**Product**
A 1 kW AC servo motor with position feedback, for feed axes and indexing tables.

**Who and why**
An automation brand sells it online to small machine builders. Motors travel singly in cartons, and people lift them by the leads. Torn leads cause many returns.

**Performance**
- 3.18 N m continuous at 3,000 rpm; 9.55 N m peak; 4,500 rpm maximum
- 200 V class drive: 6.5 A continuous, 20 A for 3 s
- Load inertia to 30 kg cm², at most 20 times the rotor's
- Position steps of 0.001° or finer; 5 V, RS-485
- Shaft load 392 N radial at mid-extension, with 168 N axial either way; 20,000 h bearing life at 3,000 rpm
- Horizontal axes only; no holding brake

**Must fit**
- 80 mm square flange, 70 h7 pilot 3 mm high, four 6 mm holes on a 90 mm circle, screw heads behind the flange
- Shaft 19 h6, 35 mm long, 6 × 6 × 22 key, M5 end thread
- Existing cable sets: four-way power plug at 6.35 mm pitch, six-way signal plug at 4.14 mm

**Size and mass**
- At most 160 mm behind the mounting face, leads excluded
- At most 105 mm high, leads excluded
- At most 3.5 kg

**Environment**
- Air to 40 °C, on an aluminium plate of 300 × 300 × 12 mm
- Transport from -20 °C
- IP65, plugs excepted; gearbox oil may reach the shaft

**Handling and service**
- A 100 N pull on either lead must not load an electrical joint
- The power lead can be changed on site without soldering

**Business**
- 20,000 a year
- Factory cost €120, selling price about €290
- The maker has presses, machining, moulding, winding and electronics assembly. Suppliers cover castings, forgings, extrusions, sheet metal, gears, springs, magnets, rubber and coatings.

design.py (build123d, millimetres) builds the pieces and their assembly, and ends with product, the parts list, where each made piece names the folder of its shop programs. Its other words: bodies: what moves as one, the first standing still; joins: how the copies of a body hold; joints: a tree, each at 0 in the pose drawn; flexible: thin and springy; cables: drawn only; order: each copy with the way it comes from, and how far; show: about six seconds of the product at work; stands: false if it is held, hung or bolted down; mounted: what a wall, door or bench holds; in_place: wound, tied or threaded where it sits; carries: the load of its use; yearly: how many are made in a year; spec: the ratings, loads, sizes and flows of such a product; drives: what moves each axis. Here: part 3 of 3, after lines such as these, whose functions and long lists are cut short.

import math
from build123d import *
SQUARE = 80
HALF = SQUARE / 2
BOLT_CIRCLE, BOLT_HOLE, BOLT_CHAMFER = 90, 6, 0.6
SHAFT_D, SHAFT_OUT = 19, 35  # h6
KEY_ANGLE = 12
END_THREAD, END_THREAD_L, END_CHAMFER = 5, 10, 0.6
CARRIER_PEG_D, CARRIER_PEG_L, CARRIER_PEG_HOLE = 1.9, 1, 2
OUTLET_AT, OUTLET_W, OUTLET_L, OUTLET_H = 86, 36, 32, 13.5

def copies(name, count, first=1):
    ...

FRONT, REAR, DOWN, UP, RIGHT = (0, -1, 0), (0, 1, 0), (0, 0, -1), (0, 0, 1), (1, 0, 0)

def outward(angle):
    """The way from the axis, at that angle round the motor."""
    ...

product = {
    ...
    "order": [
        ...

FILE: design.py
        {"put": copies("Flange screw", 8), "from": FRONT, "travel": 25},
        {"put": ["Shaft seal-1", "Seal spring-1"], "from": FRONT, "travel": 45},
        {"put": ["Key-1"], "from": outward(90 + KEY_ANGLE), "travel": 10},
        # the power lead comes made up with its gasket, ferrule, plug and earth terminal, and is changed with them
        {"put": ["Power gasket-1"], "from": UP, "travel": 15},
        {"put": ["Power ferrule-1"], "from": UP, "travel": 15},
        {"put": ["Stator plug-1"], "from": UP, "travel": 25},
        {"put": ["Earth terminal-1"], "from": UP, "travel": 15},
        {"put": ["Earth washer-1"], "from": UP, "travel": 15},
        {"put": ["Earth screw-1"], "from": UP, "travel": 20},
        {"put": ["Power cap-1"], "from": UP, "travel": 20},
        {"put": copies("Power cap screw", 2), "from": UP, "travel": 25},
        # the shim is chosen from the gauged heights of the disc's seat and of the reticle
        {"put": ["Gap shim-1"], "from": REAR, "travel": 15},
        {"put": ["Encoder hub-1"], "from": REAR, "travel": 15},
        {"put": ["Hub screw-1"], "from": REAR, "travel": 15},
        # a camera centres the disc's track on the turning shaft within 0.005, and turns its index to the keyway, before the adhesive is cured
        {"put": ["Code disc-1"], "from": REAR, "travel": 5},
        {"group": "encoder", "steps": [
            {"put": ["Emitter board-1"]},
            {"put": ["Emitter-1"], "from": REAR, "travel": 5},
            {"put": ["Encoder carrier-1"], "from": REAR, "travel": 10},
            {"put": copies("Link pin", 2), "from": REAR, "travel": 15},
            {"group": "board", "steps": [
                {"put": ["Encoder board-1"]},
                {"put": ["Photodiode array-1", "Reticle-1"], "from": FRONT, "travel": 5},
                {"put": ["Board socket-1"], "from": REAR, "travel": 5},
            ]},
            {"put": ["@board"], "from": REAR, "travel": 10},
        ]},
        # the carrier slides in sideways under the disc, then drops onto its pegs
        {"put": ["@encoder"], "path": [[0, CARRIER_PEG_L + 0.02, 0], [-6.2, 0, 0], [0, 20, 0]]},
        {"put": copies("Carrier screw", 2), "from": REAR, "travel": 25},
        # the encoder lead is threaded through cap, grommet and cover before its ferrule and plug are crimped on; these slide down it afterwards
        {"put": ["Inner plug-1"], "from": UP, "travel": 30},
        # phasing: direct current from U to V locks the rotor, and the angle that is left over is written to the encoder's memory
        {"group": "cover", "steps": [{"put": ["Encoder cover-1"]}, {"put": ["Encoder ferrule-1"], "from": FRONT, "travel": 20}]},
        {"put": ["@cover"], "from": REAR, "travel": 25},
        {"put": copies("Cover screw", 4), "from": REAR, "travel": 30},
        {"put": ["Encoder grommet-1"], "from": UP, "travel": 15},
        {"put": ["Encoder cap-1"], "from": UP, "travel": 20},
        {"put": copies("Encoder cap screw", 2), "from": UP, "travel": 20},
        {"put": ["Frame label-1", "Cover label-1"], "from": RIGHT, "travel": 10},
        {"put": ["Power plug-1", "Encoder plug-1"], "from": RIGHT, "travel": 30},
    ],
    "show": [{"move": {"shaft": 90}, "seconds": 0.6}, {"move": {"shaft": 180}, "seconds": 0.6}, {"move": {"shaft": 270}, "seconds": 0.6},
             {"move": {"shaft": 1080}, "seconds": 2, "steady": True}, {"move": {"shaft": 0}, "seconds": 2.2}],
    "carries": [{"on": ["Shaft-1"], "newtons": 392}],
    "stands": False,
    "mounted": ["Flange-1"],
    "spec": {
        "size": [None, None, SQUARE + OUTLET_H],
        "grams": 3000,
        "volts": 200, "watts": 1000, "ip": 65,
        "mates": [["Flange-1", f"PCD {BOLT_CIRCLE}"], ["Shaft-1", f"M{END_THREAD}"]],
        "loads": [{"joint": "shaft", "newton_metres": 9.55}, {"on": "Shaft-1", "newtons": 168, "way": REAR, "at": [0, -SHAFT_OUT, HALF]}],
    },
}
